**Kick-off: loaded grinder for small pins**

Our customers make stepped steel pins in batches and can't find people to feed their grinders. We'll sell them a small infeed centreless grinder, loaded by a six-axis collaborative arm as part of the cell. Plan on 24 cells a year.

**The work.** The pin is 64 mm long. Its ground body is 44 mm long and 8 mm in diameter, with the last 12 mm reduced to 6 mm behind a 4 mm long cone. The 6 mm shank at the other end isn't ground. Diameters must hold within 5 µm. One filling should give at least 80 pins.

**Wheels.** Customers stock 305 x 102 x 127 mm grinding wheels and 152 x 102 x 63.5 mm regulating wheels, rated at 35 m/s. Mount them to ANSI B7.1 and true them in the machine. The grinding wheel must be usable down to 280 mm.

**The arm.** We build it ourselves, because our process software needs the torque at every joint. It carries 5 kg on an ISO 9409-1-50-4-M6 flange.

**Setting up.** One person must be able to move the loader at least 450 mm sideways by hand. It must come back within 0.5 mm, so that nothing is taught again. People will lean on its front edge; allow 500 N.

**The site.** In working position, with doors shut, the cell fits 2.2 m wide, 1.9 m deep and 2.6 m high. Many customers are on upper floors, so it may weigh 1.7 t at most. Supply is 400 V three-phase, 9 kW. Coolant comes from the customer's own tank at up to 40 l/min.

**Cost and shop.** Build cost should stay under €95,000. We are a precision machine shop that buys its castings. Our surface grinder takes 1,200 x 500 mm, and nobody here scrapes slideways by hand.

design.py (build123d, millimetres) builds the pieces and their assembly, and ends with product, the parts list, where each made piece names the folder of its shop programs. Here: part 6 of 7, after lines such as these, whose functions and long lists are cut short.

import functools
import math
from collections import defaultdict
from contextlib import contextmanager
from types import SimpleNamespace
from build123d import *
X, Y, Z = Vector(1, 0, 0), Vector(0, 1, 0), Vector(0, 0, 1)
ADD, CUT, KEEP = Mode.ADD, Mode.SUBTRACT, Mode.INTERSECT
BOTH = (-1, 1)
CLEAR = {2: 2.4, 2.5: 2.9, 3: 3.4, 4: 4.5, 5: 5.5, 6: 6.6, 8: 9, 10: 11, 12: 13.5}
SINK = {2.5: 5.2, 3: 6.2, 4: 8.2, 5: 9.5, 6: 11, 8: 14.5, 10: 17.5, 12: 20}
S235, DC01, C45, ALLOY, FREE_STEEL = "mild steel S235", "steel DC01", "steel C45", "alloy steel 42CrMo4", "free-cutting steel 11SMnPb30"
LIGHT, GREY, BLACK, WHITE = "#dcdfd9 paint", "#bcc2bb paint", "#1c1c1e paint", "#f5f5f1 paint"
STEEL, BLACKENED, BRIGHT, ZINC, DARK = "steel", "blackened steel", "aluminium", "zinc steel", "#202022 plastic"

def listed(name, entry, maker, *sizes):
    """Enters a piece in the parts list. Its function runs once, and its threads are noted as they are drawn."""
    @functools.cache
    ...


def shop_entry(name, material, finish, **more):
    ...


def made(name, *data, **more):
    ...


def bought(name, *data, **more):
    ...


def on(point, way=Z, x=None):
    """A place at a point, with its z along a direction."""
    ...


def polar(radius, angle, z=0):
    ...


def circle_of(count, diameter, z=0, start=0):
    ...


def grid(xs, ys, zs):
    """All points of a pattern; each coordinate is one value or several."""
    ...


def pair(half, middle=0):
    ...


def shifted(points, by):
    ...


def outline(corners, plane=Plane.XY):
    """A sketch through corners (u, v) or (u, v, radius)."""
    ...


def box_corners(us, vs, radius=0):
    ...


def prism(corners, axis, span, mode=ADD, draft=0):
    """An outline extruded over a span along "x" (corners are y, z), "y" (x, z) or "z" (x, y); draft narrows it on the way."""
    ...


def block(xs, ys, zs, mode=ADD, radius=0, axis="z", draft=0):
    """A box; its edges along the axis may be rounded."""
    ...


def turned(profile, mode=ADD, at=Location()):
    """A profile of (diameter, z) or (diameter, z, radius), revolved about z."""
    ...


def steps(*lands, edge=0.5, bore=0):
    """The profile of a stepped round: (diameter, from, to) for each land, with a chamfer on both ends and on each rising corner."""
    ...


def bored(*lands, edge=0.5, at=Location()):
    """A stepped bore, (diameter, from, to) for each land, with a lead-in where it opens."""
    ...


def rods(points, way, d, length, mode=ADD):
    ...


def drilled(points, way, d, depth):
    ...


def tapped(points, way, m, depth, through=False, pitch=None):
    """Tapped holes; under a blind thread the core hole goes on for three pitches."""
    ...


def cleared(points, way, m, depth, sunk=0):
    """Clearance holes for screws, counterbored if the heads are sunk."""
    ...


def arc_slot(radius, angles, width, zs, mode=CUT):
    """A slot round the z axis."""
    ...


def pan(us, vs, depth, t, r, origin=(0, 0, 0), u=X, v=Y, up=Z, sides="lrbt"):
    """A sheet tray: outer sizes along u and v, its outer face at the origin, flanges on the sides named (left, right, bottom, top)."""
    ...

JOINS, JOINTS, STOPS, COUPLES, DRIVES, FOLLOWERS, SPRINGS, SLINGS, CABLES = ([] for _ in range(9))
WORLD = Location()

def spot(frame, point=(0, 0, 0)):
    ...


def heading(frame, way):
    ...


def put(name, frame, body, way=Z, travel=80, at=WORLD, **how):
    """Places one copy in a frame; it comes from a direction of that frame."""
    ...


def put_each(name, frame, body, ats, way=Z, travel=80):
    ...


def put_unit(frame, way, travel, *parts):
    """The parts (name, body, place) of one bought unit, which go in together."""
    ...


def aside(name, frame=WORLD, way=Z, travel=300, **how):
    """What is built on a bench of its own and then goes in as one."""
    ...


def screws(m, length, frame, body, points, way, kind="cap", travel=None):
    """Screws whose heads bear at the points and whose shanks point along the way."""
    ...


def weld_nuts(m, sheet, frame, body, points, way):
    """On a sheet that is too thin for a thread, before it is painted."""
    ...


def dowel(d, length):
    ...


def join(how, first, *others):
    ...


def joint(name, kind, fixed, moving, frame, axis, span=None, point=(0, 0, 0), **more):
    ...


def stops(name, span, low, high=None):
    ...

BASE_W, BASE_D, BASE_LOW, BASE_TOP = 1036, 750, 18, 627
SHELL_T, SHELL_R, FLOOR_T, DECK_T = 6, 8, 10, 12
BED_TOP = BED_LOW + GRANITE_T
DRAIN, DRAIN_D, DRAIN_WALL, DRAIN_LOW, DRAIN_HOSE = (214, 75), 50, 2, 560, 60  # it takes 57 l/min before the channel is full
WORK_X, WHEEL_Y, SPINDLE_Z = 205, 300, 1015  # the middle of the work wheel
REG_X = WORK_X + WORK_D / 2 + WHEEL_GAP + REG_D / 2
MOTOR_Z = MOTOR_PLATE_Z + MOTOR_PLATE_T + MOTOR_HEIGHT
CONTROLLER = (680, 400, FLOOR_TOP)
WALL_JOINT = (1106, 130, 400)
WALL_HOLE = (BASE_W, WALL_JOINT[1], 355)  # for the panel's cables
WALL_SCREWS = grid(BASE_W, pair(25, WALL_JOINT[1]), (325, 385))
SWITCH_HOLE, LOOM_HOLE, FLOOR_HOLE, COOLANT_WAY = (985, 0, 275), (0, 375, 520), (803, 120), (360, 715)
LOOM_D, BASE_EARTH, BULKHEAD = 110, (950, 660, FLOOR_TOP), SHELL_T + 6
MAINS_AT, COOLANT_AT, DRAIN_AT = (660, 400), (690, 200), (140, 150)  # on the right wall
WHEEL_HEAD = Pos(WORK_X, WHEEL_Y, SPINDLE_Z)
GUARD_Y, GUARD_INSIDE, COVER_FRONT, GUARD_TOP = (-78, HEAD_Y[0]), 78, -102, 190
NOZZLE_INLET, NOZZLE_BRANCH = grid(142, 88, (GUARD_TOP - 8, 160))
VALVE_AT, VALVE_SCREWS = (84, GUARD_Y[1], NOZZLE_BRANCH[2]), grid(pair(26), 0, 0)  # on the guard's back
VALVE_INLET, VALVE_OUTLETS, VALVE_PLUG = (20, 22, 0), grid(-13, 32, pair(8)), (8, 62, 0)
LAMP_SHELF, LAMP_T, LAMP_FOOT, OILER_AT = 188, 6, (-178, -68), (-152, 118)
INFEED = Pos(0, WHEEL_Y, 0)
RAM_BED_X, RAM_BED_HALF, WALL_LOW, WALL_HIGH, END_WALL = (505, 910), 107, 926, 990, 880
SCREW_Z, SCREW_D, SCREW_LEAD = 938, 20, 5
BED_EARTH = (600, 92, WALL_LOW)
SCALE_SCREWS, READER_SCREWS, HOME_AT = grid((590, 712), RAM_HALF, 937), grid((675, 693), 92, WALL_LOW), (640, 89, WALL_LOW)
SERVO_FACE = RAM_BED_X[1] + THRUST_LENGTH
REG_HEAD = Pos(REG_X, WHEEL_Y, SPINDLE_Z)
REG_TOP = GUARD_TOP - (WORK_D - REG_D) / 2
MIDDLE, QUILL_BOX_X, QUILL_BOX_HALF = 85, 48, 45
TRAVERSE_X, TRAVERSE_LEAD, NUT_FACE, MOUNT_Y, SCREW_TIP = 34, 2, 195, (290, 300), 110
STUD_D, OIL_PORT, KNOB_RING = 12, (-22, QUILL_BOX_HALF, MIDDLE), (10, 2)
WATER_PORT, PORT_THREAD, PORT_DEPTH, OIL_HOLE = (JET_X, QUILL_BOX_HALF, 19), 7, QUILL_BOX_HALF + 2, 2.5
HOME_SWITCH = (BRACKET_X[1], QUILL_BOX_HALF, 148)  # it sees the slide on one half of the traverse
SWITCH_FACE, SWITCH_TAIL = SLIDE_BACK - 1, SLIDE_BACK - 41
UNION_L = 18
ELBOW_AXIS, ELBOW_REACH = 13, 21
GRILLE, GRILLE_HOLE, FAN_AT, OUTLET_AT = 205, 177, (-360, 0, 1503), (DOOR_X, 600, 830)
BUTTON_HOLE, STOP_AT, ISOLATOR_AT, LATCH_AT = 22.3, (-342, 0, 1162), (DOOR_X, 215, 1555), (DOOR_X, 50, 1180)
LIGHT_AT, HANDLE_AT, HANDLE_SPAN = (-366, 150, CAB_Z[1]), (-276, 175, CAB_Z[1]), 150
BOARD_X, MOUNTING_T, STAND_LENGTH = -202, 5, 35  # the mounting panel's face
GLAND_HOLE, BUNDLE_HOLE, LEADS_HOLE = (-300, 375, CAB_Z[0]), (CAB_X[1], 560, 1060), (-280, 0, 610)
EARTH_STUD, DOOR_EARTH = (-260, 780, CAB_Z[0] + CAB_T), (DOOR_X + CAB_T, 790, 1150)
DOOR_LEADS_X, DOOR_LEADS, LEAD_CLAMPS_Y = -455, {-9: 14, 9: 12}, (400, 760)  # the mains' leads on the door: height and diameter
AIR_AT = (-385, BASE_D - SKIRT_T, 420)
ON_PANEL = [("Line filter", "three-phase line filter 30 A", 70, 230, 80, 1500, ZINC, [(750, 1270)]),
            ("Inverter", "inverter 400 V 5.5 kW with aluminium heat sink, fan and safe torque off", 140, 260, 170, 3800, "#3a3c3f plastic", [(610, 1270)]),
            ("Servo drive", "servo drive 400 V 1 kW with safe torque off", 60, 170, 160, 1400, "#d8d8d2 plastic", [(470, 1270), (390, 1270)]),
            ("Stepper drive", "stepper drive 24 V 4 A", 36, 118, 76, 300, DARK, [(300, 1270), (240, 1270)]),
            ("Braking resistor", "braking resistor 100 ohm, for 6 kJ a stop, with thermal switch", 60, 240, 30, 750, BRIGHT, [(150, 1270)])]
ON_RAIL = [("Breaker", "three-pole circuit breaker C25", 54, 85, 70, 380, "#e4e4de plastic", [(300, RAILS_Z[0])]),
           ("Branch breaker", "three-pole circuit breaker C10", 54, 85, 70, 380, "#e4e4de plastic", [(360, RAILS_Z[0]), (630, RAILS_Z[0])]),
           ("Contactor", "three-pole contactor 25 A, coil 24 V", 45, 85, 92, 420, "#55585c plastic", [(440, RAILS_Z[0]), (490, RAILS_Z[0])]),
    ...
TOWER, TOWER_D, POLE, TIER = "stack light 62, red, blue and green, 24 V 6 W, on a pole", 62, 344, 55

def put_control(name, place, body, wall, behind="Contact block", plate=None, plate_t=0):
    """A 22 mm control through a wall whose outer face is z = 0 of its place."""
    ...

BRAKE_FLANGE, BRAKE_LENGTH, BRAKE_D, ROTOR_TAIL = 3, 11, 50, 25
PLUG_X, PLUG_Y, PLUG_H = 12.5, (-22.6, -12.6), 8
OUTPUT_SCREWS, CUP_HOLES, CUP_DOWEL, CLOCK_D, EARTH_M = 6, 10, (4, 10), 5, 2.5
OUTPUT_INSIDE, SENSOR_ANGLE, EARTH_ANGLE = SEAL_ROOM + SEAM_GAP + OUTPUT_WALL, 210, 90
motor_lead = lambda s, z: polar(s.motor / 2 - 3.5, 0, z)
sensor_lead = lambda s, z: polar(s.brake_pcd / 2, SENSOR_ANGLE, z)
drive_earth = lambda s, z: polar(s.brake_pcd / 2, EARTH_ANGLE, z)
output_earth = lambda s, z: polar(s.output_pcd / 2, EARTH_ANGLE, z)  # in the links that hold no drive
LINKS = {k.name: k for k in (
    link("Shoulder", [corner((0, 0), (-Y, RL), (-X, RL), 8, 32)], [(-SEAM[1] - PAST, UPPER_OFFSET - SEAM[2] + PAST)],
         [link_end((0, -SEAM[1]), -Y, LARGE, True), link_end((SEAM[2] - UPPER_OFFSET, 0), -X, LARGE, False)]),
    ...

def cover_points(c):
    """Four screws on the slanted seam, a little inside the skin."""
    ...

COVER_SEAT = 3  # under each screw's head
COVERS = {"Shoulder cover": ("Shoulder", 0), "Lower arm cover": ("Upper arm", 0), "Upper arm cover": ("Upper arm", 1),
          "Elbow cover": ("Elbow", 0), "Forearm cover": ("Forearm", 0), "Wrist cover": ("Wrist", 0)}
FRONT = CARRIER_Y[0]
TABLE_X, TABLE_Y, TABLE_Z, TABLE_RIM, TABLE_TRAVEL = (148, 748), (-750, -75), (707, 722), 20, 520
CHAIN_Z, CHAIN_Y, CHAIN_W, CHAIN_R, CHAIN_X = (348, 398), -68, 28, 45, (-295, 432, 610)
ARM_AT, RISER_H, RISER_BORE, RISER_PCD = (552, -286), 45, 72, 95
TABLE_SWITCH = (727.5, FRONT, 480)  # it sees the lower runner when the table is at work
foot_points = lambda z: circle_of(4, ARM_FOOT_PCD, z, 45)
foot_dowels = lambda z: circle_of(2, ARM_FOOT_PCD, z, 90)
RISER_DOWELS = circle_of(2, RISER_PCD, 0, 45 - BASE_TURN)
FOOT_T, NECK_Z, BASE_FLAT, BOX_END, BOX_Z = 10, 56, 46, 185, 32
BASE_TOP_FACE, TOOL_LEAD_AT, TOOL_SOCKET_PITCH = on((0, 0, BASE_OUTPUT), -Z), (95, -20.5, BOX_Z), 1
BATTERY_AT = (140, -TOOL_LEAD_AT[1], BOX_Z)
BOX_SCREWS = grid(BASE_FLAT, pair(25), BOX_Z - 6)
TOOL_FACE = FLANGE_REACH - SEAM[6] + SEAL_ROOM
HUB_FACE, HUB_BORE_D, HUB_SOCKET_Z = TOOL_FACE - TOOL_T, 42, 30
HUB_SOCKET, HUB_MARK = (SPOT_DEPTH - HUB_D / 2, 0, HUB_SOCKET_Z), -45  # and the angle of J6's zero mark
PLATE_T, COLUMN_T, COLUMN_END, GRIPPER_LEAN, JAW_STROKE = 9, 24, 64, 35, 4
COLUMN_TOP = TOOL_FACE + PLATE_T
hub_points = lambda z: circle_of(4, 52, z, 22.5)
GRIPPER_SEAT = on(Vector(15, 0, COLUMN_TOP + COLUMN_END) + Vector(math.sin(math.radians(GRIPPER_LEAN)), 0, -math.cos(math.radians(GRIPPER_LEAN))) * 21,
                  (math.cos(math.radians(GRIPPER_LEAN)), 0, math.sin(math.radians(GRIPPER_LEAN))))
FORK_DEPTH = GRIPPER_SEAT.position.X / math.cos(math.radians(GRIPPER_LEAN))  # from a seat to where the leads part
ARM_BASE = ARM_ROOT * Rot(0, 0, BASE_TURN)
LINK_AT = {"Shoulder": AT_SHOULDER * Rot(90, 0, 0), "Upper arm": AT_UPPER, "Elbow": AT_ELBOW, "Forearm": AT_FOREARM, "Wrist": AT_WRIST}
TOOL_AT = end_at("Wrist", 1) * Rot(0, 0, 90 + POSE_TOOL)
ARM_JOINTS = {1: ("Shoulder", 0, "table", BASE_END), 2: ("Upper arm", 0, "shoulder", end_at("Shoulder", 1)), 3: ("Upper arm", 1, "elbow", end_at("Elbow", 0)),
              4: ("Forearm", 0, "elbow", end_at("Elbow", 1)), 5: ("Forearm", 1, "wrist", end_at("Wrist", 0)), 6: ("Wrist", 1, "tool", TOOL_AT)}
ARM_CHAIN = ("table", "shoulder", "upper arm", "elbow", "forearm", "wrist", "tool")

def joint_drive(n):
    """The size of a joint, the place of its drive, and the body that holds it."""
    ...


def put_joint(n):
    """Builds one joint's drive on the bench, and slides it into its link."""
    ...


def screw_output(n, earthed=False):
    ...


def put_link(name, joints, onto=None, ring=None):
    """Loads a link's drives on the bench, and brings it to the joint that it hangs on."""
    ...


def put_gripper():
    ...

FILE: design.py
def put_arm():
    with aside("arm", WORLD, Z, 20):
        put_link("Upper arm", (2, 3))
        put_link("Shoulder", (), onto=2)
        screw_output(2)
        put_joint(1)
        with aside("arm foot", WORLD, -Z, 20):
            riser = put("Riser", ARM_BASE, "table", at=Pos(0, 0, -RISER_H))
            for points, way in ((shifted(RISER_DOWELS, (0, 0, 10 - RISER_H)), -Z), (foot_dowels(-10), Z)):
                join("press", riser, *put_each(dowel(6, 16), ARM_BASE, "table", [on(p, way) for p in points], way, 15))
            base = put("Arm base", ARM_BASE, "table", Z, 10)
            screws(6, 22, ARM_BASE, "table", foot_points(FOOT_T), -Z)
            join("glue", base, put("Base ring", ARM_BASE, "table", Z, 35, Pos(0, 0, NECK_Z)))
            put("Connector box", ARM_BASE, "table", X, 30)
            screws(4, 14, ARM_BASE, "table", shifted(BOX_SCREWS, (6, 0, 0)), -X)
            put("Arm socket", ARM_BASE, "table", X, 20, on((BOX_END, 0, BOX_Z), X))
            put("Tool socket", ARM_BASE, "table", -Y, 15, on(TOOL_LEAD_AT, -Y))
            put("Encoder battery", ARM_BASE, "table", Y, 15, on(BATTERY_AT, Y))
        screw_output(1, True)
        put_link("Elbow", (), onto=3, ring="Elbow ring")
        screw_output(3, True)
        put_link("Forearm", (4, 5), onto=4)
        screw_output(4)
        put_link("Wrist", (), onto=5, ring="Wrist ring")
        screw_output(5)
        put_joint(6)
        put("Tool hub", TOOL_AT, "tool", Z, 15)
        screw_output(6, True)
        put("Tool socket", TOOL_AT, "tool", -X, 15, on(HUB_SOCKET, -X))
        put("Tool flange", TOOL_AT, "tool", Z, 10)
        screws(4, 10, TOOL_AT, "tool", hub_points(TOOL_FACE - 4.2), -Z)
        for cover, (name, index) in COVERS.items():
            c = LINKS[name].corners[index]
            put(cover, LINK_AT[name], name.lower(), c.out, 45)
            screws(3, 8, LINK_AT[name], name.lower(), [tuple(p + c.out * COVER_SEAT) for p in cover_points(c)], -c.out)
        put_gripper()
    screws(8, 30, WORLD, "table", shifted(circle_of(4, RISER_PCD, TABLE_Z[0]), ARM_AT), Z)


# ================================================================ Operator panel and its swing arm

KNEE, POST = (1234, -8), (1198, -337)
BEAM_W, BEAM_H, BEAM_WALL, BEAM_R = 60, 80, 6, 12  # EN 10219 tube, its corners round
# Two set screws press each tube end into one corner of its socket, which has room for the tube's tolerance on the other two sides
SOCKET_ROOM, CLAMP_INSET, CLAMP_L, CLAMP_BOSS = 2, 9, 12, 15
JOINT_SOCKET, PLAIN_SOCKET, COUPLING_SOCKET = (22, 72), (42, 82), (4, 44)  # floor and mouth, from the bend or the swivel's face; deep enough to clamp
ELBOW_HALF, ELBOW_BACK, ELBOW_R, ELBOW_DOME, ELBOW_FOOT, SWIVEL_D = 38, 50, 90, 26, 100, 124
CATCH_INSET, CATCH_SINK, BRAKE_SCREW_Z = 20, 3, -78  # a sunk screw keeps each beam from sliding out of a loosened clamp
LOW_BEAM_Z = WALL_JOINT[2] + ELBOW_FOOT
HIGH_BEAM_Z = LOW_BEAM_Z + 2 * ELBOW_FOOT
PANEL_W, PANEL_H, PANEL_DEPTH, PANEL_T, PANEL_Z, PANEL_TURN = 465, 720, 110, 2, 1030, -31
COUPLING_Z = PANEL_Z - 26
SWINGS = {"panel shoulder": (-10, 80), "panel knee": (-10, 80), "panel turn": (-45, 45)}
PEG_R, SPIGOT_D, CABLE_WAY = 48, 70, 40
SCREEN_MIDDLE, BEZEL, PICTURE = 396, (385, 617), (299, 531)
SCREEN_SCREWS = grid(pair(184), -PANEL_DEPTH / 2, pair(200, SCREEN_MIDDLE))
CONTROLS = {"Reset button": -148, "Retract button": 0, "Stop button": 140}
CONTROLS_Z, STRIP_T, DATA_AT = 46, 3, (-PANEL_W / 2, 0, 92)
BACK_SCREWS_Z, BACK_SCREW_Y = (60, PANEL_H - 60), PANEL_DEPTH / 2 - 14
back_nuts = lambda side: grid(side * (PANEL_W / 2 - 2 * PANEL_T), BACK_SCREW_Y, BACK_SCREWS_Z)
PANEL_FOOT_SCREWS, PANEL_FOOT_T = grid(pair(36), pair(24), 0), 8
bearing_of = lambda a, b: math.degrees(math.atan2(b[1] - a[1], b[0] - a[0]))
LOW_TURN, HIGH_TURN = bearing_of(WALL_JOINT, KNEE), bearing_of(KNEE, POST)
LOW_SPAN, HIGH_SPAN = math.dist(WALL_JOINT[:2], KNEE), math.dist(KNEE, POST)
peg_turn = lambda name: sum(SWINGS[name]) / 2
SUPPORT_JOINT, SUPPORT_COUPLING = "support arm joint for tube 60 x 80, die-cast, with clamping socket, friction brake and stops", "support arm coupling for tube 60 x 80, die-cast, with clamping socket, friction brake and stops"
ARM_PAINT = "#d6d8d0 paint"


HANGING = Rot(0, 90, 0)  # a socket that opens downward
CLAMP_WAY = Vector(0, 1, -1).normalized()


def clamp_points(span, out):
    """On the axes of a socket's two screws, so far out from the tube's far lower corner."""
    corner = Vector(0, BEAM_W / 2 - BEAM_R, BEAM_R - BEAM_H / 2) + CLAMP_WAY * (BEAM_R + out)
    return [corner + X * x for x in (span[0] + CLAMP_INSET, span[1] - CLAMP_INSET)]


def beam_socket(span, at=WORLD):
    """Along the x of its place."""
    placed, way = lambda points: [spot(at, p) for p in points], Vector(heading(at, CLAMP_WAY))
    rods(placed(clamp_points(span, 0)), way, CLAMP_BOSS, CLAMP_L)
    room = outline(box_corners((-BEAM_W / 2, BEAM_W / 2 + SOCKET_ROOM), (-BEAM_H / 2 - SOCKET_ROOM, BEAM_H / 2), BEAM_R - 2), Plane(at * Location(Plane.YZ.offset(span[0]))))
    extrude(room, span[1] - span[0], dir=heading(at, X), mode=CUT)
    tapped(placed(clamp_points(span, CLAMP_L)), -way, 10, CLAMP_L, True)
    drilled(placed(clamp_points(span, CLAMP_L)), way, CLEAR[10], 40)


catch_point = lambda span: (span[1] - CATCH_INSET, CATCH_SINK - ELBOW_HALF, 0)

def elbow_body(low, span):
    """A quarter round with a domed back. It turns the way for the cables from a beam along x to straight down."""
    with BuildPart(mode=Mode.PRIVATE) as body:
        back, mouth, way = ELBOW_BACK, span[1], CABLE_WAY / 2 + 2
        prism([(-back, low), (back, low), (back, -back), (mouth, -back), (mouth, back), (-back, back, ELBOW_R)], "y", pair(ELBOW_HALF))
        sides = [e for e in body.edges() if abs(abs(e.center().Y) - ELBOW_HALF) < 0.1]
        fillet([e for e in sides if e.center().Z > back - 0.1 or e.center().X < 0.1 - back or e.geom_type == GeomType.CIRCLE], ELBOW_DOME)
        prism([(-way, -span[0]), (way, -span[0] - 1), (span[0] + 1, -way), (span[0], way), (-way, way, 40)], "y", pair(way), CUT)
        drilled([catch_point(span)], -Y, SINK[6] + 1, CATCH_SINK)
        cleared([catch_point(span)], Y, 6, 6)
    return body.part


def swivel_foot():
    turned([(0, -ELBOW_FOOT), (SWIVEL_D - 2, -ELBOW_FOOT), (SWIVEL_D, 1 - ELBOW_FOOT), (SWIVEL_D, -86), (SWIVEL_D - 4, -85), (SWIVEL_D, -84), (SWIVEL_D, -72), (88, -52), (0, -52)])


@bought("Turning elbow", SUPPORT_JOINT, "aluminium", ARM_PAINT, 1300)
def make_turning_elbow():
    with BuildPart() as elbow:
        add(elbow_body(-60, JOINT_SOCKET))
        swivel_foot()
        beam_socket(JOINT_SOCKET)
        drilled([(0, 0, -ELBOW_FOOT)], Z, SPIGOT_D + 0.1, 27)
        drilled([(0, 0, -ELBOW_FOOT)], Z, CABLE_WAY + 2, ELBOW_FOOT - 15)
        arc_slot(PEG_R, pair(45), 8.05, (-ELBOW_FOOT, 7 - ELBOW_FOOT))
        tapped([(SWIVEL_D / 2, 0, BRAKE_SCREW_Z)], -X, 5, 28, True)  # it sets the brake
    return elbow.part


@bought("Fixed elbow", SUPPORT_JOINT, "aluminium", ARM_PAINT, 1400)
def make_fixed_elbow():
    """It hangs upside down on the lower beam."""
    with BuildPart() as elbow:
        add(elbow_body(-60, JOINT_SOCKET))
        swivel_foot()
        beam_socket(JOINT_SOCKET)
        rods([(0, 0, -ELBOW_FOOT)], -Z, SPIGOT_D, 25)
        rods([polar(PEG_R, LOW_TURN + 180 - HIGH_TURN - peg_turn("panel knee"), -ELBOW_FOOT)], -Z, 8, 6)
        drilled([(0, 0, -15)], -Z, CABLE_WAY + 2, ELBOW_FOOT + 10)
    return elbow.part


@bought("Wall joint", SUPPORT_JOINT, "aluminium", ARM_PAINT, 1600)
def make_wall_joint():
    with BuildPart() as bracket:
        wall = BASE_W - WALL_JOINT[0]
        turned([(0, -90), (SWIVEL_D + 4, -90), (SWIVEL_D + 8, -86), (SWIVEL_D + 2, -30), (SWIVEL_D - 2, -29), (SWIVEL_D + 2, -28), (SWIVEL_D, 0), (SPIGOT_D, 0), (SPIGOT_D, 25), (0, 25)])
        block((wall, -40), pair(40), (-90, 0))
        rods([polar(PEG_R, LOW_TURN + peg_turn("panel shoulder"))], Z, 8, 6)
        drilled([(0, 0, 25)], -Z, CABLE_WAY + 4, 90)
        drilled([Vector(WALL_HOLE) - Vector(WALL_JOINT)], X, 34, -wall)
        tapped(shifted(WALL_SCREWS, -Vector(WALL_JOINT)), X, 8, 18)
    return bracket.part


@bought("Plain elbow", "support arm elbow for tube 60 x 80, die-cast, with clamping sockets", "aluminium", ARM_PAINT, 1000)
def make_plain_elbow():
    with BuildPart() as elbow:
        add(elbow_body(-PLAIN_SOCKET[1], PLAIN_SOCKET))
        beam_socket(PLAIN_SOCKET)
        beam_socket(PLAIN_SOCKET, HANGING)
    return elbow.part


@bought("Coupling socket", SUPPORT_COUPLING, "aluminium", ARM_PAINT, 600)
def make_coupling_socket():
    with BuildPart() as socket:
        mouth = -COUPLING_SOCKET[1]
        turned([(0, mouth), (103, mouth), (SWIVEL_D, -14), (SWIVEL_D, 0), (SPIGOT_D - 14, 0), (SPIGOT_D - 14, 18), (0, 18)])
        beam_socket(COUPLING_SOCKET, HANGING)
        rods([polar(PEG_R + 6, PANEL_TURN - HIGH_TURN + 90)], Z, 8, 6)
        drilled([(0, 0, 18)], -Z, CABLE_WAY, 40)
    return socket.part


@bought("Coupling flange", SUPPORT_COUPLING, "aluminium", ARM_PAINT, 500)
def make_coupling_flange():
    with BuildPart() as ring:
        top = PANEL_Z - COUPLING_Z
        turned(steps((SWIVEL_D, 0, top), edge=1.5))
        bored((SPIGOT_D - 13.9, 0, 19), (CABLE_WAY, 19, top), edge=0)
        arc_slot(PEG_R + 6, pair(45, 90), 8.05, (0, 7))
        tapped(shifted(PANEL_FOOT_SCREWS, (0, 0, top)), -Z, 6, 14)
    return ring.part


def make_beam(length, sockets):
    """Along x, with a thread for the catch screw of each end's socket."""
    with BuildPart() as beam:
        block((0, length), pair(BEAM_W / 2), pair(BEAM_H / 2), radius=BEAM_R, axis="x")
        block((0, length), pair(BEAM_W / 2 - BEAM_WALL), pair(BEAM_H / 2 - BEAM_WALL), CUT, BEAM_R - BEAM_WALL, "x")
        for span, way in zip(sockets, (1, -1)):
            tapped([(way * (catch_point(span)[0] - span[0]) % length, -BEAM_W / 2, 0)], Y, 6, BEAM_WALL, True)
    return beam.part


BEAMS = {"Lower beam": (round(LOW_SPAN - 2 * JOINT_SOCKET[0], 1), (JOINT_SOCKET, JOINT_SOCKET)),
         "Upper beam": (round(HIGH_SPAN - JOINT_SOCKET[0] - PLAIN_SOCKET[0], 1), (JOINT_SOCKET, PLAIN_SOCKET)),
         "Panel post": (COUPLING_Z - COUPLING_SOCKET[0] - HIGH_BEAM_Z - PLAIN_SOCKET[0], ())}
for name, sizes in BEAMS.items():
    listed(name, shop_entry(name, S235, ARM_PAINT), make_beam, *sizes)


@made("Panel housing", DC01, LIGHT)
def make_panel_housing():
    with BuildPart() as housing:
        front = -PANEL_DEPTH / 2
        pan(pair(PANEL_W / 2), (0, PANEL_H), PANEL_DEPTH, PANEL_T, PANEL_T, (0, front, 0), X, Z, Y)
        block(pair(BEZEL[0] / 2 - 16), (front, front + PANEL_T), pair(BEZEL[1] / 2 - 16, SCREEN_MIDDLE), CUT, 3, "y")
        cleared(SCREEN_SCREWS, Y, 4, PANEL_T)
        drilled(grid(CONTROLS.values(), front, CONTROLS_Z), Y, BUTTON_HOLE, PANEL_T)
        drilled([DATA_AT], X, BUTTON_HOLE, PANEL_T)
        drilled([(0, 0, 0)], Z, CABLE_WAY, PANEL_T)
        cleared(PANEL_FOOT_SCREWS, Z, 6, PANEL_T)
        for side in BOTH:
            cleared(grid(side * PANEL_W / 2, BACK_SCREW_Y, BACK_SCREWS_Z), -X * side, 4, PANEL_T)
    return housing.part


@made("Panel back", DC01, LIGHT)
def make_panel_back():
    with BuildPart() as back:
        half = PANEL_W / 2 - PANEL_T
        pan(pair(half), (PANEL_T + 0.5, PANEL_H - PANEL_T - 0.5), 24, PANEL_T, PANEL_T, (0, PANEL_DEPTH / 2, 0), X, Z, -Y, "lr")
        for side in BOTH:
            cleared(back_nuts(side), X * side, 4, PANEL_T)
    return back.part


@made("Panel foot", S235, LIGHT)
def make_panel_foot():
    """Welded to the housing's floor and both its sides, which so carry the screen down to the coupling."""
    with BuildPart() as plate:
        side = [(PANEL_W / 2 - PANEL_T - 0.2, -49, 2), (PANEL_W / 2 - PANEL_T - 0.2, 29, 2), (110, 29, 6), (110, 42, 6)]
        prism(side + [(-x, y, r) for x, y, r in side[::-1]], "z", (PANEL_T, PANEL_T + PANEL_FOOT_T))
        drilled([(0, 0, PANEL_T)], Z, CABLE_WAY, PANEL_FOOT_T)
        cleared(shifted(PANEL_FOOT_SCREWS, (0, 0, PANEL_T)), Z, 6, PANEL_FOOT_T)
    return plate.part


@made("Button strip", "aluminium 5052-H32", "#1c1a27 paint")
def make_button_strip():
    with BuildPart() as strip:
        front = -PANEL_DEPTH / 2
        block(pair(PANEL_W / 2 - 5), (front - STRIP_T, front), (5, 77), radius=2, axis="y")
        drilled(grid(CONTROLS.values(), front, CONTROLS_Z), -Y, BUTTON_HOLE, STRIP_T)
    return strip.part


SCREEN = "24 inch touch panel PC, 24 V 60 W"
GLASS_ROOM, GLASS_Y = 1.5, [-PANEL_DEPTH / 2 - y for y in (9.5, 7.5, 6.5)]  # the pane's face, its back, and the floor under its tape


@bought("Panel PC", SCREEN, "aluminium", "#1d1d1d paint", 7500)
def make_panel_pc():
    with BuildPart() as case:
        front = -PANEL_DEPTH / 2
        block(pair(BEZEL[0] / 2), (front - 10, front), pair(BEZEL[1] / 2, SCREEN_MIDDLE), radius=4, axis="y")
        block(pair(BEZEL[0] / 2 - 17), (front, front + 55), pair(BEZEL[1] / 2 - 17, SCREEN_MIDDLE), radius=3, axis="y")
        block(pair(PICTURE[0] / 2 + GLASS_ROOM), (front - 10, GLASS_Y[2]), pair(PICTURE[1] / 2 + GLASS_ROOM, SCREEN_MIDDLE), CUT)
        tapped(SCREEN_SCREWS, -Y, 4, 7.5)
    return case.part


@bought("Touch glass", SCREEN, "glass", "#4f575c plastic", 800)
def make_touch_glass():
    with BuildPart() as glass:
        block(pair(PICTURE[0] / 2), GLASS_Y[:2], pair(PICTURE[1] / 2, SCREEN_MIDDLE))
    return glass.part


@bought("Glazing tape", SCREEN, "foam", DARK, 4)
def make_glazing_tape():
    with BuildPart() as tape:
        for inset, mode in ((0, ADD), (8, CUT)):
            block(pair(PICTURE[0] / 2 - inset), GLASS_Y[1:], pair(PICTURE[1] / 2 - inset, SCREEN_MIDDLE), mode)
    return tape.part


PANEL_AT = Pos(*POST, PANEL_Z) * Rot(0, 0, PANEL_TURN)
LOW_AT, HIGH_AT = Pos(*WALL_JOINT[:2], LOW_BEAM_Z) * Rot(0, 0, LOW_TURN), Pos(*KNEE, HIGH_BEAM_Z) * Rot(0, 0, HIGH_TURN)


def clamp_beam(at, body, span, catch=True):
    screws(10, CLAMP_L, at, body, clamp_points(span, CLAMP_L), -CLAMP_WAY, "set")  # 20 N m, which is 10 kN
    if catch:
        screws(6, 12, at, body, [catch_point(span)], Y, "button")


def put_panel():
    low, high = "panel lower arm", "panel upper arm"
    far = lambda at, span: at * Pos(span, 0, 0) * Rot(0, 180, 0)
    shoulder = put_unit(WORLD, X, 20, ("Wall joint", "frame", Pos(*WALL_JOINT)), ("Turning elbow", low, LOW_AT))
    screws(8, 20, WORLD, "frame", shifted(WALL_SCREWS, (-SHELL_T, 0, 0)), X, travel=80)
    put("Lower beam", LOW_AT, low, X, 55, Pos(JOINT_SOCKET[0], 0, 0))
    clamp_beam(LOW_AT, low, JOINT_SOCKET)
    knee = put_unit(LOW_AT, X, 55, ("Fixed elbow", low, far(WORLD, LOW_SPAN)), ("Turning elbow", high, LOW_AT.inverse() * HIGH_AT))
    clamp_beam(far(LOW_AT, LOW_SPAN), low, JOINT_SOCKET)
    for at, body in ((LOW_AT, low), (HIGH_AT, high)):
        screws(5, 25, at, body, [(SPIGOT_D / 2 + 25, 0, BRAKE_SCREW_Z)], -X, "set")
    put("Upper beam", HIGH_AT, high, X, 55, Pos(JOINT_SOCKET[0], 0, 0))
    clamp_beam(HIGH_AT, high, JOINT_SOCKET)
    corner = far(HIGH_AT, HIGH_SPAN)
    put("Plain elbow", corner, high, -X, 45)
    clamp_beam(corner, high, PLAIN_SOCKET)
    put("Panel post", corner * HANGING, high, X, 45, Pos(PLAIN_SOCKET[0], 0, 0))
    clamp_beam(corner * HANGING, high, PLAIN_SOCKET, False)
    head = HIGH_AT * Pos(HIGH_SPAN, 0, COUPLING_Z - HIGH_BEAM_Z)
    coupling = put_unit(WORLD, Z, 50, ("Coupling socket", high, head), ("Coupling flange", "panel", PANEL_AT * Pos(0, 0, COUPLING_Z - PANEL_Z)))
    clamp_beam(head * HANGING, high, COUPLING_SOCKET, False)

    with aside("panel housing", PANEL_AT, Z, 20):
        join("weld", put("Panel housing", PANEL_AT, "panel"), put("Panel foot", PANEL_AT, "panel", Y, 110))  # the housing's four corners are welded too
    screws(6, 22, PANEL_AT, "panel", shifted(PANEL_FOOT_SCREWS, (0, 0, PANEL_T + PANEL_FOOT_T)), -Z)
    case, tape, glass = put_unit(PANEL_AT, -Y, 70, *[(name, "panel", WORLD) for name in ("Panel PC", "Glazing tape", "Touch glass")])
    join("glue", case, tape)
    join("glue", glass, tape)
    screws(4, 8, PANEL_AT, "panel", shifted(SCREEN_SCREWS, (0, PANEL_T, 0)), -Y)
    put("Button strip", PANEL_AT, "panel", -Y, 10)
    for name, x in CONTROLS.items():
        ringed = {"plate": "Stop plate", "plate_t": 2} if name == "Stop button" else {"plate": "Legend plate", "plate_t": 1}
        put_control(name, PANEL_AT * on((x, -PANEL_DEPTH / 2 - STRIP_T, CONTROLS_Z), -Y), "panel", PANEL_T + STRIP_T, **ringed)
    put_control("Data socket", PANEL_AT * on(DATA_AT, -X), "panel", PANEL_T, "Panel nut")
    with aside("panel back", PANEL_AT, Y, 30):
        back = put("Panel back", PANEL_AT, "panel")
        for side in BOTH:
            weld_nuts(4, back, PANEL_AT, "panel", back_nuts(side), -X * side)
    for side in BOTH:
        screws(4, 8, PANEL_AT, "panel", grid(side * PANEL_W / 2, BACK_SCREW_Y, BACK_SCREWS_Z), -X * side, "button")
    for (name, span), fixed, moving, at, unit in zip(SWINGS.items(), ("frame", low, high), (low, high, "panel"), (WALL_JOINT, (*KNEE, LOW_BEAM_Z + ELBOW_FOOT), (*POST, COUPLING_Z)), (shoulder, knee, coupling)):
        joint(name, "hinge", fixed, moving, WORLD, Z, span, at, holds_by=unit)
        stops(name, span, unit)


# ================================================================ Cables and hoses

BLACK_SHEATH, GREY_SHEATH, ORANGE_SHEATH, YELLOW_SHEATH, EARTH_SHEATH = "black rubber", "#8b8d8c plastic", "#d9741a plastic", "#d6c22a plastic", "#8fb52a plastic"
LOOM_X = -405  # the plane in which the cabinet's wires cross
ARM_LEAD, TOOL_LEAD, EARTH_LEAD, LANE = 3.5, 3, 1.8, 3.7  # thin-wall FEP: a motor's lead has 3 x 0.5 and 2 x 0.14 mm2, the earth wire 1 mm2
TOOL_SEAT, EARTH_SEAT, BUS_SEAT = range(3)  # in the hollow shafts; the motors' leads follow, from J6 to J1
# How the arm's cables turn from each joint's tail into the link's other leg: beyond the corner, and along that leg
TAIL_TURNS = {1: ((33, 0), (33, 32), (0, 58)), 2: ((40, 0), (40, 26), (10, 70)), 3: ((29, 0), (29, 40), (10, 80)), 4: (), 5: ((34, 0), (34, 30), (0, 90)), 6: ((16, 0), (16, 26), (0, 42))}
BUS_SOCKETS, GAUGE_SOCKETS, SOCKET_H, PAST_BOARD = (20, 51, 129), (21.3, 18, 162), 4.3, 27.5  # on the joint board: a radius and two angles


def via(body, *points, at=WORLD):
    return [(body, Vector(spot(at, p))) for p in points]


def cable(d, finish, *parts, bend=3.3):
    """A cable through corners on bodies; each corner is rounded to so many diameters, or as far as its legs allow."""
    route = [corner for part in parts for corner in part]
    ways = [(b[1] - a[1]) for a, b in zip(route, route[1:])]
    marks = [(*route[0], ways[0])]
    for k, (before, after) in enumerate(zip(ways, ways[1:])):
        body, here = route[k + 1]
        room = min(before.length * (0.5 if k else 1), after.length * (0.5 if k + 2 < len(ways) else 1))
        reach = min(bend * d * math.tan(math.radians(before.get_angle(after)) / 2), room)
        marks += [(body, here - before.normalized() * reach, before), (body, here + after.normalized() * reach, after)]
    marks.append((*route[-1], ways[-1]))
    kept = [mark for mark, ahead in zip(marks, marks[1:]) if (ahead[1] - mark[1]).length > 0.5] + marks[-1:]
    CABLES.append({"d": d, "finish": finish, "through": [[body, [round(v, 2) for v in p], [round(v, 4) for v in way.normalized()]] for body, p, way in kept]})


def terminal(name, side, across=0, copy=0):
    """From a device's upper or lower terminals out to the loom."""
    _, _, _, height, depth, _, _, places = next(row for row in ON_PANEL + ON_RAIL if row[0] == name)
    (y, z), x = places[copy], BOARD_X - 0.45 * depth
    clear = z + side * (height / 2 + 45)
    return via("frame", (x, y + across, z + side * height / 2), (x, y + across, clear), (LOOM_X, y + across, clear))


def wire(d, finish, start, end):
    cable(d, finish, start, end[::-1])


def to_base(seat):
    """Down through the cabinet's floor and into the base, in one of twelve seats in the two entries."""
    a, b, _ = polar({0: 0, 11: 18}.get(seat, 36), 36 * seat)
    (x, y, z), level = GLAND_HOLE, LOOM_HOLE[2] + b
    return via("frame", (LOOM_X, y + a, z + 175), (x + b, y + a, z + 110), (x + b, y + a, level), (60, y + a, level))


def to_controller(seat, x):
    """On from the base's entry, and down to the arm's controller."""
    _, y, z = to_base(seat)[-1][1]
    return via("frame", (x, y, z), (x, y, CONTROLLER[2] + 277))


def to_bed(seat):
    """Through the cabinet's back and up over the wheel head, in one of thirteen seats."""
    a, b, _ = polar(23, 36 * seat) if seat < 10 else polar(8, 120 * seat + 60)
    x, y, z = BUNDLE_HOLE
    return via("frame", (LOOM_X + 60, y + a, z + b), (x + 65, y + a, z + b), (15, y + a, 1160 + 0.7 * b))


def lay_cabinet_wires():
    x, z, (low, high) = DOOR_LEADS_X, ISOLATOR_AT[2], DOOR_LEADS
    hinge_side = lambda dz: via("door", (x, ISOLATOR_AT[1] + 30, z + dz), (x, 840 + dz, z + dz), (x, 840 + dz, 1350)) + via("frame", (-380, 840 + dz, 1230), (-440, 840 + dz, 1080 + 3 * dz))
    inlet = via("frame", (BASE_W - BULKHEAD, *MAINS_AT), (940, *MAINS_AT), (900, 620, 520), (400, 375, 520))
    cable(DOOR_LEADS[low], BLACK_SHEATH, inlet, to_base(0)[::-1], hinge_side(low)[::-1])
    cable(DOOR_LEADS[high], BLACK_SHEATH, hinge_side(high), terminal("Breaker", 1)[::-1])
    wire(10, BLACK_SHEATH, terminal("Breaker", -1), terminal("Line filter", 1))
    wire(10, BLACK_SHEATH, terminal("Line filter", -1), terminal("Contactor", 1))
    wire(10, BLACK_SHEATH, terminal("Contactor", -1), terminal("Contactor", 1, copy=1))
    wire(10, BLACK_SHEATH, terminal("Contactor", -1, copy=1), terminal("Inverter", 1))
    wire(7, BLACK_SHEATH, terminal("Breaker", -1, 16), terminal("Branch breaker", 1))
    wire(7, BLACK_SHEATH, terminal("Branch breaker", -1), terminal("Power supply", 1))
    wire(7, BLACK_SHEATH, terminal("Contactor", -1, 12, 1), terminal("Branch breaker", 1, copy=1))
    wire(5, GREY_SHEATH, terminal("Power supply", -1), terminal("Terminal row", 1, 100))
    for k in range(2):
        wire(7, BLACK_SHEATH, terminal("Branch breaker", -1, 24 * k - 12, 1), terminal("Servo drive", 1, copy=k))
        wire(4, GREY_SHEATH, terminal("Safety relay", -1, 6 * k - 19), terminal("Stepper drive", 1, copy=k))
        wire(3, GREY_SHEATH, terminal("Safety relay", 1, 6 * k - 19), terminal("Servo drive", 1, 18, k))
        wire(3, GREY_SHEATH, terminal("Safety relay", -1, 10 * k - 5), terminal("Contactor", 1, 14, k))
        wire(4, GREY_SHEATH, terminal("Motion controller", 1, 30 * k + 30), terminal("Servo drive", -1, -18, k))
        wire(4, GREY_SHEATH, terminal("Motion controller", 1, -20 * k - 40), terminal("Stepper drive", -1, -10, k))
    wire(4, GREY_SHEATH, terminal("Motion controller", 1, 80), terminal("Inverter", -1, -50))
    wire(4, GREY_SHEATH, terminal("Terminal row", -1, -110), terminal("Motion controller", -1, 70))
    wire(5, GREY_SHEATH, terminal("Terminal row", 1, 60), terminal("Safety relay", 1, 6))
    wire(3, GREY_SHEATH, terminal("Safety relay", 1, 19), terminal("Inverter", 1, -45))
    wire(3, GREY_SHEATH, terminal("Safety relay", -1, 20), terminal("Motion controller", 1, 90))
    wire(7, BLACK_SHEATH, terminal("Inverter", 1, 45), terminal("Braking resistor", 1))
    x, y, z = STOP_AT
    wire(4, GREY_SHEATH, via("frame", (x, y + 47, z), (x, y + 100, z)), terminal("Safety relay", 1, -6))
    x, y, z = FAN_AT
    wire(4, GREY_SHEATH, via("frame", (x, y + 45, z - 88), (x, y + 45, z - 140)), terminal("Terminal row", 1, -110))
    x, y, z = LIGHT_AT
    wire(5, GREY_SHEATH, via("frame", (x, y, z + POLE), (x, y, z - 80)), terminal("Motion controller", 1, -80))
    x, y, z = EARTH_STUD
    wire(5, EARTH_SHEATH, via("frame", (x, y, z + 9), (x, y, z + 50)), terminal("Terminal row", -1, 120))
    x, y, z = DOOR_EARTH
    loop = via("door", (x + 9, y, z), (x + 55, y, z), (x + 55, y, 900)) + via("frame", (-330, y, 900), (-330, y, 1110))  # slack for the door's whole swing
    wire(5, EARTH_SHEATH, loop, terminal("Terminal row", 1, 120)[:2])
    x, y, z = BASE_EARTH
    stud = lambda dy: via("frame", (x, y + dy, z + 9), (x, y + dy, z + 80))
    wire(5, EARTH_SHEATH, stud(2.5), via("frame", (BASE_W - BULKHEAD, MAINS_AT[0], MAINS_AT[1] - 10), (980, MAINS_AT[0], MAINS_AT[1] - 10)))
    cable(5, EARTH_SHEATH, terminal("Terminal row", -1, 105), to_base(10), via("frame", (400, 430, 500), (x, y - 40, 470)), stud(-2.5)[::-1])


def lay_machine_cables():
    cable(13, ORANGE_SHEATH, terminal("Inverter", -1, 30), to_base(1), via("frame", (WORK_X, 460, 540), (WORK_X, 460, MOTOR_Z + 188)))
    cable(9, BLACK_SHEATH, terminal("Branch breaker", -1, 16), to_base(2), to_controller(2, 560))
    cable(7, GREY_SHEATH, terminal("Motion controller", -1, 30), to_base(3), to_controller(3, 560))
    cable(6, GREY_SHEATH, terminal("Safety relay", -1, 12), to_base(6), to_controller(6, 520))
    rear = lambda k: via("frame", (325, 540 + 8 * k, 1160), (340 + 8 * k, 640, 1000), (400, 660 + 9 * k, BED_TOP + 7))
    x = SERVO_FACE + 96
    cable(9, ORANGE_SHEATH, terminal("Servo drive", -1, 10), to_bed(0), rear(0), via("frame", (1000, 660, BED_TOP + 7), (1040, 590, BED_TOP + 12)),
          via("swivel", (x, WHEEL_Y + 150, SCREW_Z - 10), (x, WHEEL_Y + 70, SCREW_Z + 30.5), (x, WHEEL_Y + 14, SCREW_Z + 30.5)), bend=5)
    cable(10, ORANGE_SHEATH, terminal("Servo drive", -1, 10, 1), to_bed(1), via("frame", (330, 575, 1175), (345, 720, 1090)), via("head", (REG_X, 725, SPINDLE_Z), (REG_X, WHEEL_Y + 345, SPINDLE_Z)), bend=5)
    stepper_end = WHEEL_Y + MOUNT_Y[1] + 76
    x, z = WORK_X + TRAVERSE_X, SPINDLE_Z + GUARD_TOP + MIDDLE
    cable(6, GREY_SHEATH, terminal("Stepper drive", -1, 8), to_bed(2), via("frame", (150, 570, 1175), (x, 730, 1180), (x, 730, z), (x, stepper_end, z)), bend=5)
    x, z = REG_X - TRAVERSE_X, SPINDLE_Z + REG_TOP + MIDDLE
    cable(6, GREY_SHEATH, terminal("Stepper drive", -1, 8, 1), to_bed(3), via("frame", (290, 555, 1178), (310, 740, 1160)), via("head", (x, 735, z), (x, stepper_end, z)), bend=5)
    _, y, z = HOME_SWITCH
    tail = lambda *xs: grid(xs, y, z)
    cable(4, GREY_SHEATH, terminal("Motion controller", 1, -30), to_bed(10), via("frame", (80, 560, 1200)), via("frame", (-126, 190, 45), (-126, 72, 55), (-97, 68, 75), *tail(-97, SWITCH_TAIL), at=WHEEL_HEAD * Pos(0, 0, GUARD_TOP)), bend=4)
    cable(4, GREY_SHEATH, terminal("Motion controller", 1, -50), to_bed(11), via("frame", (300, 600, 1150), (380, 625, 1140), (470, 625, 1110)), via("head", (580, 480, 1140), (580, 300, 1140)),
          via("head", *tail(-115, SWITCH_TAIL), at=REG_HEAD * Pos(0, 0, REG_TOP) * Rot(0, 0, 180)), bend=6)
    for k, (x, y) in enumerate(((READER_SCREWS[0][0] + 9, 100), (HOME_AT[0], HOME_AT[1] + 8))):
        cable(5, GREY_SHEATH, terminal("Motion controller", 1, 10 * k), to_bed(4 + k), rear(1 + k), via("frame", (x, 670 + 9 * k, BED_TOP + 7)), via("swivel", (x, 470, WALL_LOW + 8), (x, WHEEL_Y + y, WALL_LOW + 8)), bend=6)
    x, y, z = spot(INFEED, BED_EARTH)
    cable(5, EARTH_SHEATH, terminal("Terminal row", 1, 85), to_bed(9), rear(3), via("frame", (x, 690, BED_TOP + 7)), via("swivel", (x, 470, z + 3), (x, y + 5, z + 3)), bend=6)
    x, y, z = spot(WHEEL_HEAD, (*LAMP_FOOT, LAMP_SHELF))
    cable(6, BLACK_SHEATH, terminal("Terminal row", 1, -60), to_bed(6)[:2], via("frame", (-115, 245, 965), (-40, 240, 925), (24, 240, 900), (20, 240, 1000), (5, 240, 1100), (x - 32, y, z + 2), (x - 20, y, z + 18), (x - 16, y, z + 22)), bend=9)
    x, y, z = spot(WHEEL_HEAD, (*OILER_AT, LAMP_SHELF))
    cable(4, GREY_SHEATH, terminal("Motion controller", 1, -20), to_bed(7), via("frame", (x, y + 90, z + 40), (x, y + 28, z + 40)))
    (x0, y0, z0), (ax, ay, _) = AIR_AT, to_base(8)[1][1]
    cable(6, "#3f6fb5 plastic", via("frame", (x0 + 24, y0 - 30, z0), (x0 + 85, y0 - 30, z0), (ax, ay, 590), (ax, ay, 860)), to_bed(8), via("frame", (x + 10, y + 90, z + 65), (x + 10, y + 28, z + 65)))

    # Air and oil mist purge each dresser's quill and ways
    work, regulating = WHEEL_HEAD * Pos(0, 0, GUARD_TOP), REG_HEAD * Pos(0, 0, REG_TOP)
    port = lambda side, *ups: [(OIL_PORT[0] * side, OIL_PORT[1] + ELBOW_AXIS, MIDDLE + up) for up in (ELBOW_REACH, *ups)]
    cable(6, BLACK_SHEATH, via("frame", (x + 62, y, z + 210), (x + 72, y, z + 213), (110, 395, 1480), (130, 378, 1510)), via("work dresser slide", *port(1, 140)[::-1], at=work), bend=20)
    cable(6, BLACK_SHEATH, via("regulating dresser slide", *port(-1, 140), (-8, 66, 296), (-96, 80, 296), (-130, 92, 205), (-70, 112, 152), (8, 130, 152), (8, 150, -4), at=regulating),
          via("frame", (330, 500, 1122), (x + 26, 505, 1122), (x + 26, 505, z + 210), (x + 26, y + 14, z + 210)), bend=12)

    # Coolant goes from the wheel's nozzle through the valve to both diamonds; each hose lies in a loop that rolls with its slide
    valve = WHEEL_HEAD * Pos(*VALVE_AT)
    inlet, (lower, upper) = Vector(VALVE_AT) + VALVE_INLET, VALVE_OUTLETS
    cable(8, "#2b2b2d plastic", via("frame", NOZZLE_BRANCH, (NOZZLE_BRANCH[0], inlet.Y, inlet.Z), inlet, at=WHEEL_HEAD))
    union = lambda *outs: [Vector(WATER_PORT) + Y * out for out in (UNION_L, *outs)]
    cable(6, "#2b2b2d plastic", via("frame", upper, Vector(upper) + Y * 65, at=valve), via("work dresser slide", *union(145)[::-1], at=work), bend=8)
    cable(6, "#2b2b2d plastic", via("frame", lower, Vector(lower) + (0, 100, 0), (60, 140, -45), at=valve), via("regulating dresser slide", *union(190)[::-1], at=regulating), bend=8)
    cable(4, GREY_SHEATH, terminal("Motion controller", 1, -10), to_bed(12), via("frame", (-110, 135, 25), Vector(VALVE_PLUG) + (0, 60, 12), Vector(VALVE_PLUG) + Y * 20, VALVE_PLUG, at=valve), bend=4)

    x, y = COOLANT_WAY
    cable(14, "#2b2b2d plastic", via("frame", (BASE_W - BULKHEAD, *COOLANT_AT), (900, *COOLANT_AT), (x, y, 330), (x, y, 1000), (WORK_X + 142, 500, SPINDLE_Z + GUARD_TOP - 8), (WORK_X + 142, WHEEL_Y + 88, SPINDLE_Z + GUARD_TOP - 8)))
    cable(DRAIN_HOSE, "#2b2b2d plastic", via("frame", (*DRAIN, DRAIN_LOW - 10), (*DRAIN, 330), (700, *DRAIN_AT), (BASE_W - BULKHEAD, *DRAIN_AT)))
    x, y, z = SWITCH_HOLE
    cable(18, BLACK_SHEATH, via("frame", (CONTROLLER[0] + 205, 330, 245), (x, 330, 245), (x, 0, z), (x - 10, -55, z + 8), (900, -75, 335), (845, -65, 385), (900, -55, 470), (880, -52, TABLE_SWITCH[2]), (TABLE_SWITCH[0] + 8, FRONT - 10, TABLE_SWITCH[2])), bend=6)


def lay_panel_cables():
    front = -PANEL_DEPTH / 2
    block_rear = lambda x: via("panel", (x, front + 47, CONTROLS_Z), (x, front + 85, CONTROLS_Z), at=PANEL_AT)
    plug = lambda x: via("panel", (x, front + 55, 150), (x, front + 85, 150), at=PANEL_AT)
    for d, seat, dy, start, end in ((7, 4, -5.5, terminal("Motion controller", -1, -30), plug(0)), (7, 5, 1.6, terminal("Safety relay", -1), block_rear(CONTROLS["Stop button"])),
                                    (4, 11, 7.2, terminal("Safety relay", 1, 13), block_rear(CONTROLS["Reset button"]))):
        x, y, z = WALL_JOINT
        cable(d, GREY_SHEATH, start, to_base(seat), via("frame", (900, y + dy, 460), (960, y + dy, WALL_HOLE[2]), (x, y + dy, WALL_HOLE[2])),
              via("panel lower arm", (0, dy, 0), (LOW_SPAN, dy, 0), at=LOW_AT), via("panel upper arm", (0, dy, 0), (HIGH_SPAN, dy, 0), at=HIGH_AT), via("panel", (dy, 0, 55), at=PANEL_AT), end[::-1])
    cable(3, GREY_SHEATH, block_rear(CONTROLS["Retract button"]), plug(-30)[::-1])
    x, y, z = DATA_AT
    cable(4, BLACK_SHEATH, via("panel", (x + 18, y, z), (x + 50, y, z), at=PANEL_AT), plug(-120)[::-1])


def lay_loader_cables():
    """From the arm's socket under the table, through the chain and into the base."""
    level, back, (start, end, turn) = sum(CHAIN_Z) / 2, CHAIN_Y - 2 * CHAIN_R, CHAIN_X
    cable(22, BLACK_SHEATH, via("table", (BOX_END + 36, 0, BOX_Z), (BOX_END + 108, 0, BOX_Z), at=ARM_BASE), via("table", (840, -190, 545), (325, -165, 545), (325, back, level), (end - 28, back, level)))
    for seat, dz in ((7, -9), (9, 9)):
        x, y, z = LEADS_HOLE
        inlet = to_base(seat)[-1][1]
        cable(9, BLACK_SHEATH, via("table", (end, back, level + dz), (turn + CHAIN_R, back, level + dz)),
              via("frame", (turn + CHAIN_R, CHAIN_Y, level + dz), (start - 52 + dz, CHAIN_Y, level + dz), (-342 + dz / 2, -66, z - 50), (-334, -16, z - dz * 0.6), (x, -16, z - dz * 0.6), (x, y + 75, z - dz * 0.6), inlet - X * 170, inlet),
              to_controller(seat, 40 * seat + 320), bend=4)
    x, y = FLOOR_HOLE
    # The tool's lead hangs free; what the table's travel needs of it lies in a loop under the base
    cable(5, YELLOW_SHEATH, via("table", *[Vector(TOOL_LEAD_AT) - Y * out for out in (18, 34)], at=ARM_BASE), via("table", (675, -312, 733), (735, -272, 732), (830, -262, 735), (910, -110, 460)),
          via("frame", (889, -50, 300), (847, -25, 150), (x, -14, 3), (x, 45, 3), (x - 240, 45, 3), (x - 240, y, 3), (x - 30, y, 3), (x, y, 3), (x, y, 33), (x, y, 100), (x, CONTROLLER[1] - 185, 100)), bend=12)

def in_bore(n, seat):
    """Through a joint's hollow shaft, from its output to its tail and out over the board."""
    s, at, case = joint_drive(n)
    radius, count = s.seats
    x, y, _ = polar(radius * (seat < count), 360 * seat / count)
    return via(ARM_JOINTS[n][2], (x, y, 6), (x, y, s.face), at=at) + via(case, (x, y, s.face - PLUG_H - 2.5), at=at)


def round_tail(n, seat):
    """On from a joint's tail into the link's other leg, side by side with the other cables."""
    name, index, _, _ = ARM_JOINTS[n]
    c, axis = LINKS[name].corners[-index], Plane(LINKS[name].ends[index].joint).z_dir
    side = next(leg[0] for leg in c.legs if abs(leg[0].dot(axis)) < 0.5)
    return via(name.lower(), *[c.centre - axis * past + side * along + Z * lane(seat) for past, along in TAIL_TURNS[n]], at=LINK_AT[name])


lane = lambda seat: LANE * ((seat + 1) // 2) * (-1) ** seat
faces_base = lambda n: ARM_JOINTS[n][2] != ARM_CHAIN[n]  # the joint's output lies toward the base


def arriving(n, seat):
    """From the base's side up to a joint's tail."""
    before = via("elbow", (0, 0, lane(seat)), at=LINK_AT["Elbow"]) if n == 4 else []
    return before + (in_bore(n, seat) if faces_base(n) else round_tail(n, seat)[:0:-1])


def leaving(n, seat):
    """From a joint's tail on toward the tool."""
    return round_tail(n, seat)[1:] if faces_base(n) else in_bore(n, seat)[::-1]


def passing(joints, seat):
    """Past joints without a stop."""
    route = []
    for n in joints:
        before, turn, after = arriving(n, seat), round_tail(n, seat)[:1], leaving(n, seat)
        route += before[:-1] + turn + after if faces_base(n) else before + turn + after[1:]
    return route


def from_socket(seat):
    """Along the connector box, each cable in the place that it has in the first joint."""
    x, y, _ = spot(ARM_BASE.inverse(), in_bore(1, seat)[0][1])
    return via("table", (BOX_END - 13, y, BOX_Z + x), (x, y, BOX_Z + x), at=ARM_BASE)


def on_board(n, sockets, k):
    """Down into one of the board's two like sockets."""
    s, at, case = joint_drive(n)
    return via(case, *[polar(sockets[0], sockets[1 + k], s.face - SOCKET_H - up) for up in (4, 0)], at=at)


def round_board(s, lead):
    """From a place on the brake's flange out past the board's rim."""
    x, y, _ = lead(s, 0)
    shrink = min(PAST_BOARD / math.hypot(x, y), 1)
    return [(x, y, s.back - BRAKE_FLANGE - 5), *grid(x * shrink, y * shrink, (s.board + 2, s.face - PLUG_H / 2))]


def on_drive_earth(n, side):
    s, at, case = joint_drive(n)
    return via(case, *round_board(s, drive_earth)[::-1], drive_earth(s, s.back - BRAKE_FLANGE - EARTH_M), at=at * Pos(side, 0, 0))


def on_output_earth(n, side):
    (_, _, output, at), s = ARM_JOINTS[n], joint_drive(n)[0]
    return via(output, *[output_earth(s, OUTPUT_INSIDE + EARTH_M + up) for up in (8, 0)], at=at * Pos(side, 0, 0))


def lay_arm_cables():
    """A lead to each motor and one to the tool run through the hollow shafts; the bus and the earth wire go from joint to joint."""
    plug = lambda s, side: grid((side * (PLUG_X + 9), side * PLUG_X), sum(PLUG_Y) / 2, s.face - PLUG_H / 2)
    for n in ARM_JOINTS:
        (s, at, case), seat = joint_drive(n), BUS_SEAT + 7 - n
        way = from_socket(seat) + passing(range(1, n), seat) + arriving(n, seat)
        beside = PLUG_Y[0] - 6 if spot(at.inverse(), way[-1][1])[1] < PLUG_Y[0] else PLUG_Y[1] + 6
        cable(ARM_LEAD, ORANGE_SHEATH, way, via(case, (-PLUG_X - 7, beside, s.face - 6), *plug(s, -1), at=at))
        start = on_board(n - 1, BUS_SOCKETS, 1)[::-1] + leaving(n - 1, BUS_SEAT) if n > 1 else from_socket(BUS_SEAT)
        cable(ARM_LEAD, GREY_SHEATH, start, arriving(n, BUS_SEAT), on_board(n, BUS_SOCKETS, 0))
        for phase in (-1.5, 0, 1.5):
            cable(1.3, ORANGE_SHEATH, via(case, motor_lead(s, s.back + 1), *round_board(s, motor_lead), *plug(s, 1), at=at * Pos(0, phase, 0)))
        for x in pair(0.7, 8):
            corners = [(1 - BRAKE_D) / 2 + 1.3, -BRAKE_D / 2 - 3]
            cable(1.2, BLACK_SHEATH, via(case, *grid(x, corners, s.back - BRAKE_LENGTH + 3), *grid(x, (corners[1], PLUG_Y[0]), s.face - PLUG_H / 2), at=at))
        for k, across in enumerate((grid(pair(14), PLUG_Y[1] + 2.3, s.face - SOCKET_H), [])):
            way = via(case, sensor_lead(s, s.gear + s.gear_w), *round_board(s, sensor_lead), at=at * Pos(0, 1.4 * k - 0.7, 0))
            cable(1.4, GREY_SHEATH, way, via(case, *across, at=at), on_board(n, GAUGE_SOCKETS, k))
    onward = lambda n: on_drive_earth(n, 1)[::-1] + leaving(n, EARTH_SEAT)
    into = lambda n: arriving(n, EARTH_SEAT) + ([] if faces_base(n) else round_tail(n, EARTH_SEAT)[:1]) + on_drive_earth(n, -1)
    out_of = lambda n: via(ARM_JOINTS[n][2], (0, 0, OUTPUT_INSIDE + EARTH_M + 8), at=ARM_JOINTS[n][3])
    for route in (from_socket(EARTH_SEAT) + on_output_earth(1, -1), on_output_earth(1, 1)[::-1] + out_of(1) + into(1), onward(1) + into(2), onward(2) + into(3),
                  onward(3) + out_of(3) + on_output_earth(3, -1), on_output_earth(3, 1)[::-1] + into(4), onward(4) + into(5), onward(5) + into(6), onward(6) + out_of(6) + on_output_earth(6, 0)):
        cable(EARTH_LEAD, EARTH_SHEATH, route)
    x, y, z = spot(ARM_BASE.inverse(), from_socket(TOOL_SEAT)[1][1])
    cable(TOOL_LEAD, BLACK_SHEATH, via("table", Vector(TOOL_LEAD_AT) + Y * 8, (TOOL_LEAD_AT[0], y, z), (x, y, z), at=ARM_BASE), passing(ARM_JOINTS, TOOL_SEAT),
          via("tool", (0, 0, HUB_SOCKET_Z), (HUB_SOCKET[0] + 8, 0, HUB_SOCKET_Z), at=TOOL_AT))
    x, y, z = BATTERY_AT
    cable(2, GREY_SHEATH, via("table", (x, y - 8, z), (x, 9, z), (BOX_END - 13, 9, z), at=ARM_BASE))
    for y in pair(0.65):  # two twisted pairs to the camera, and two to each gripper
        socket = lambda x: via("tool", (HUB_SOCKET[0] + 8, y, HUB_SOCKET_Z + 1 - x), (x, y, HUB_SOCKET_Z + 1 - x), at=TOOL_AT)
        cable(1.2, BLACK_SHEATH, socket(0), via("tool", (0, y, COLUMN_TOP + COLUMN_END - 7), at=TOOL_AT))
        for side in BOTH:
            cable(1.2, BLACK_SHEATH, socket(1.3 * side), via("tool", (0, y * side, 1.6 - FORK_DEPTH), (0, y * side, 0), at=TOOL_AT * Rot(0, 0, 90 - 90 * side) * GRIPPER_SEAT))
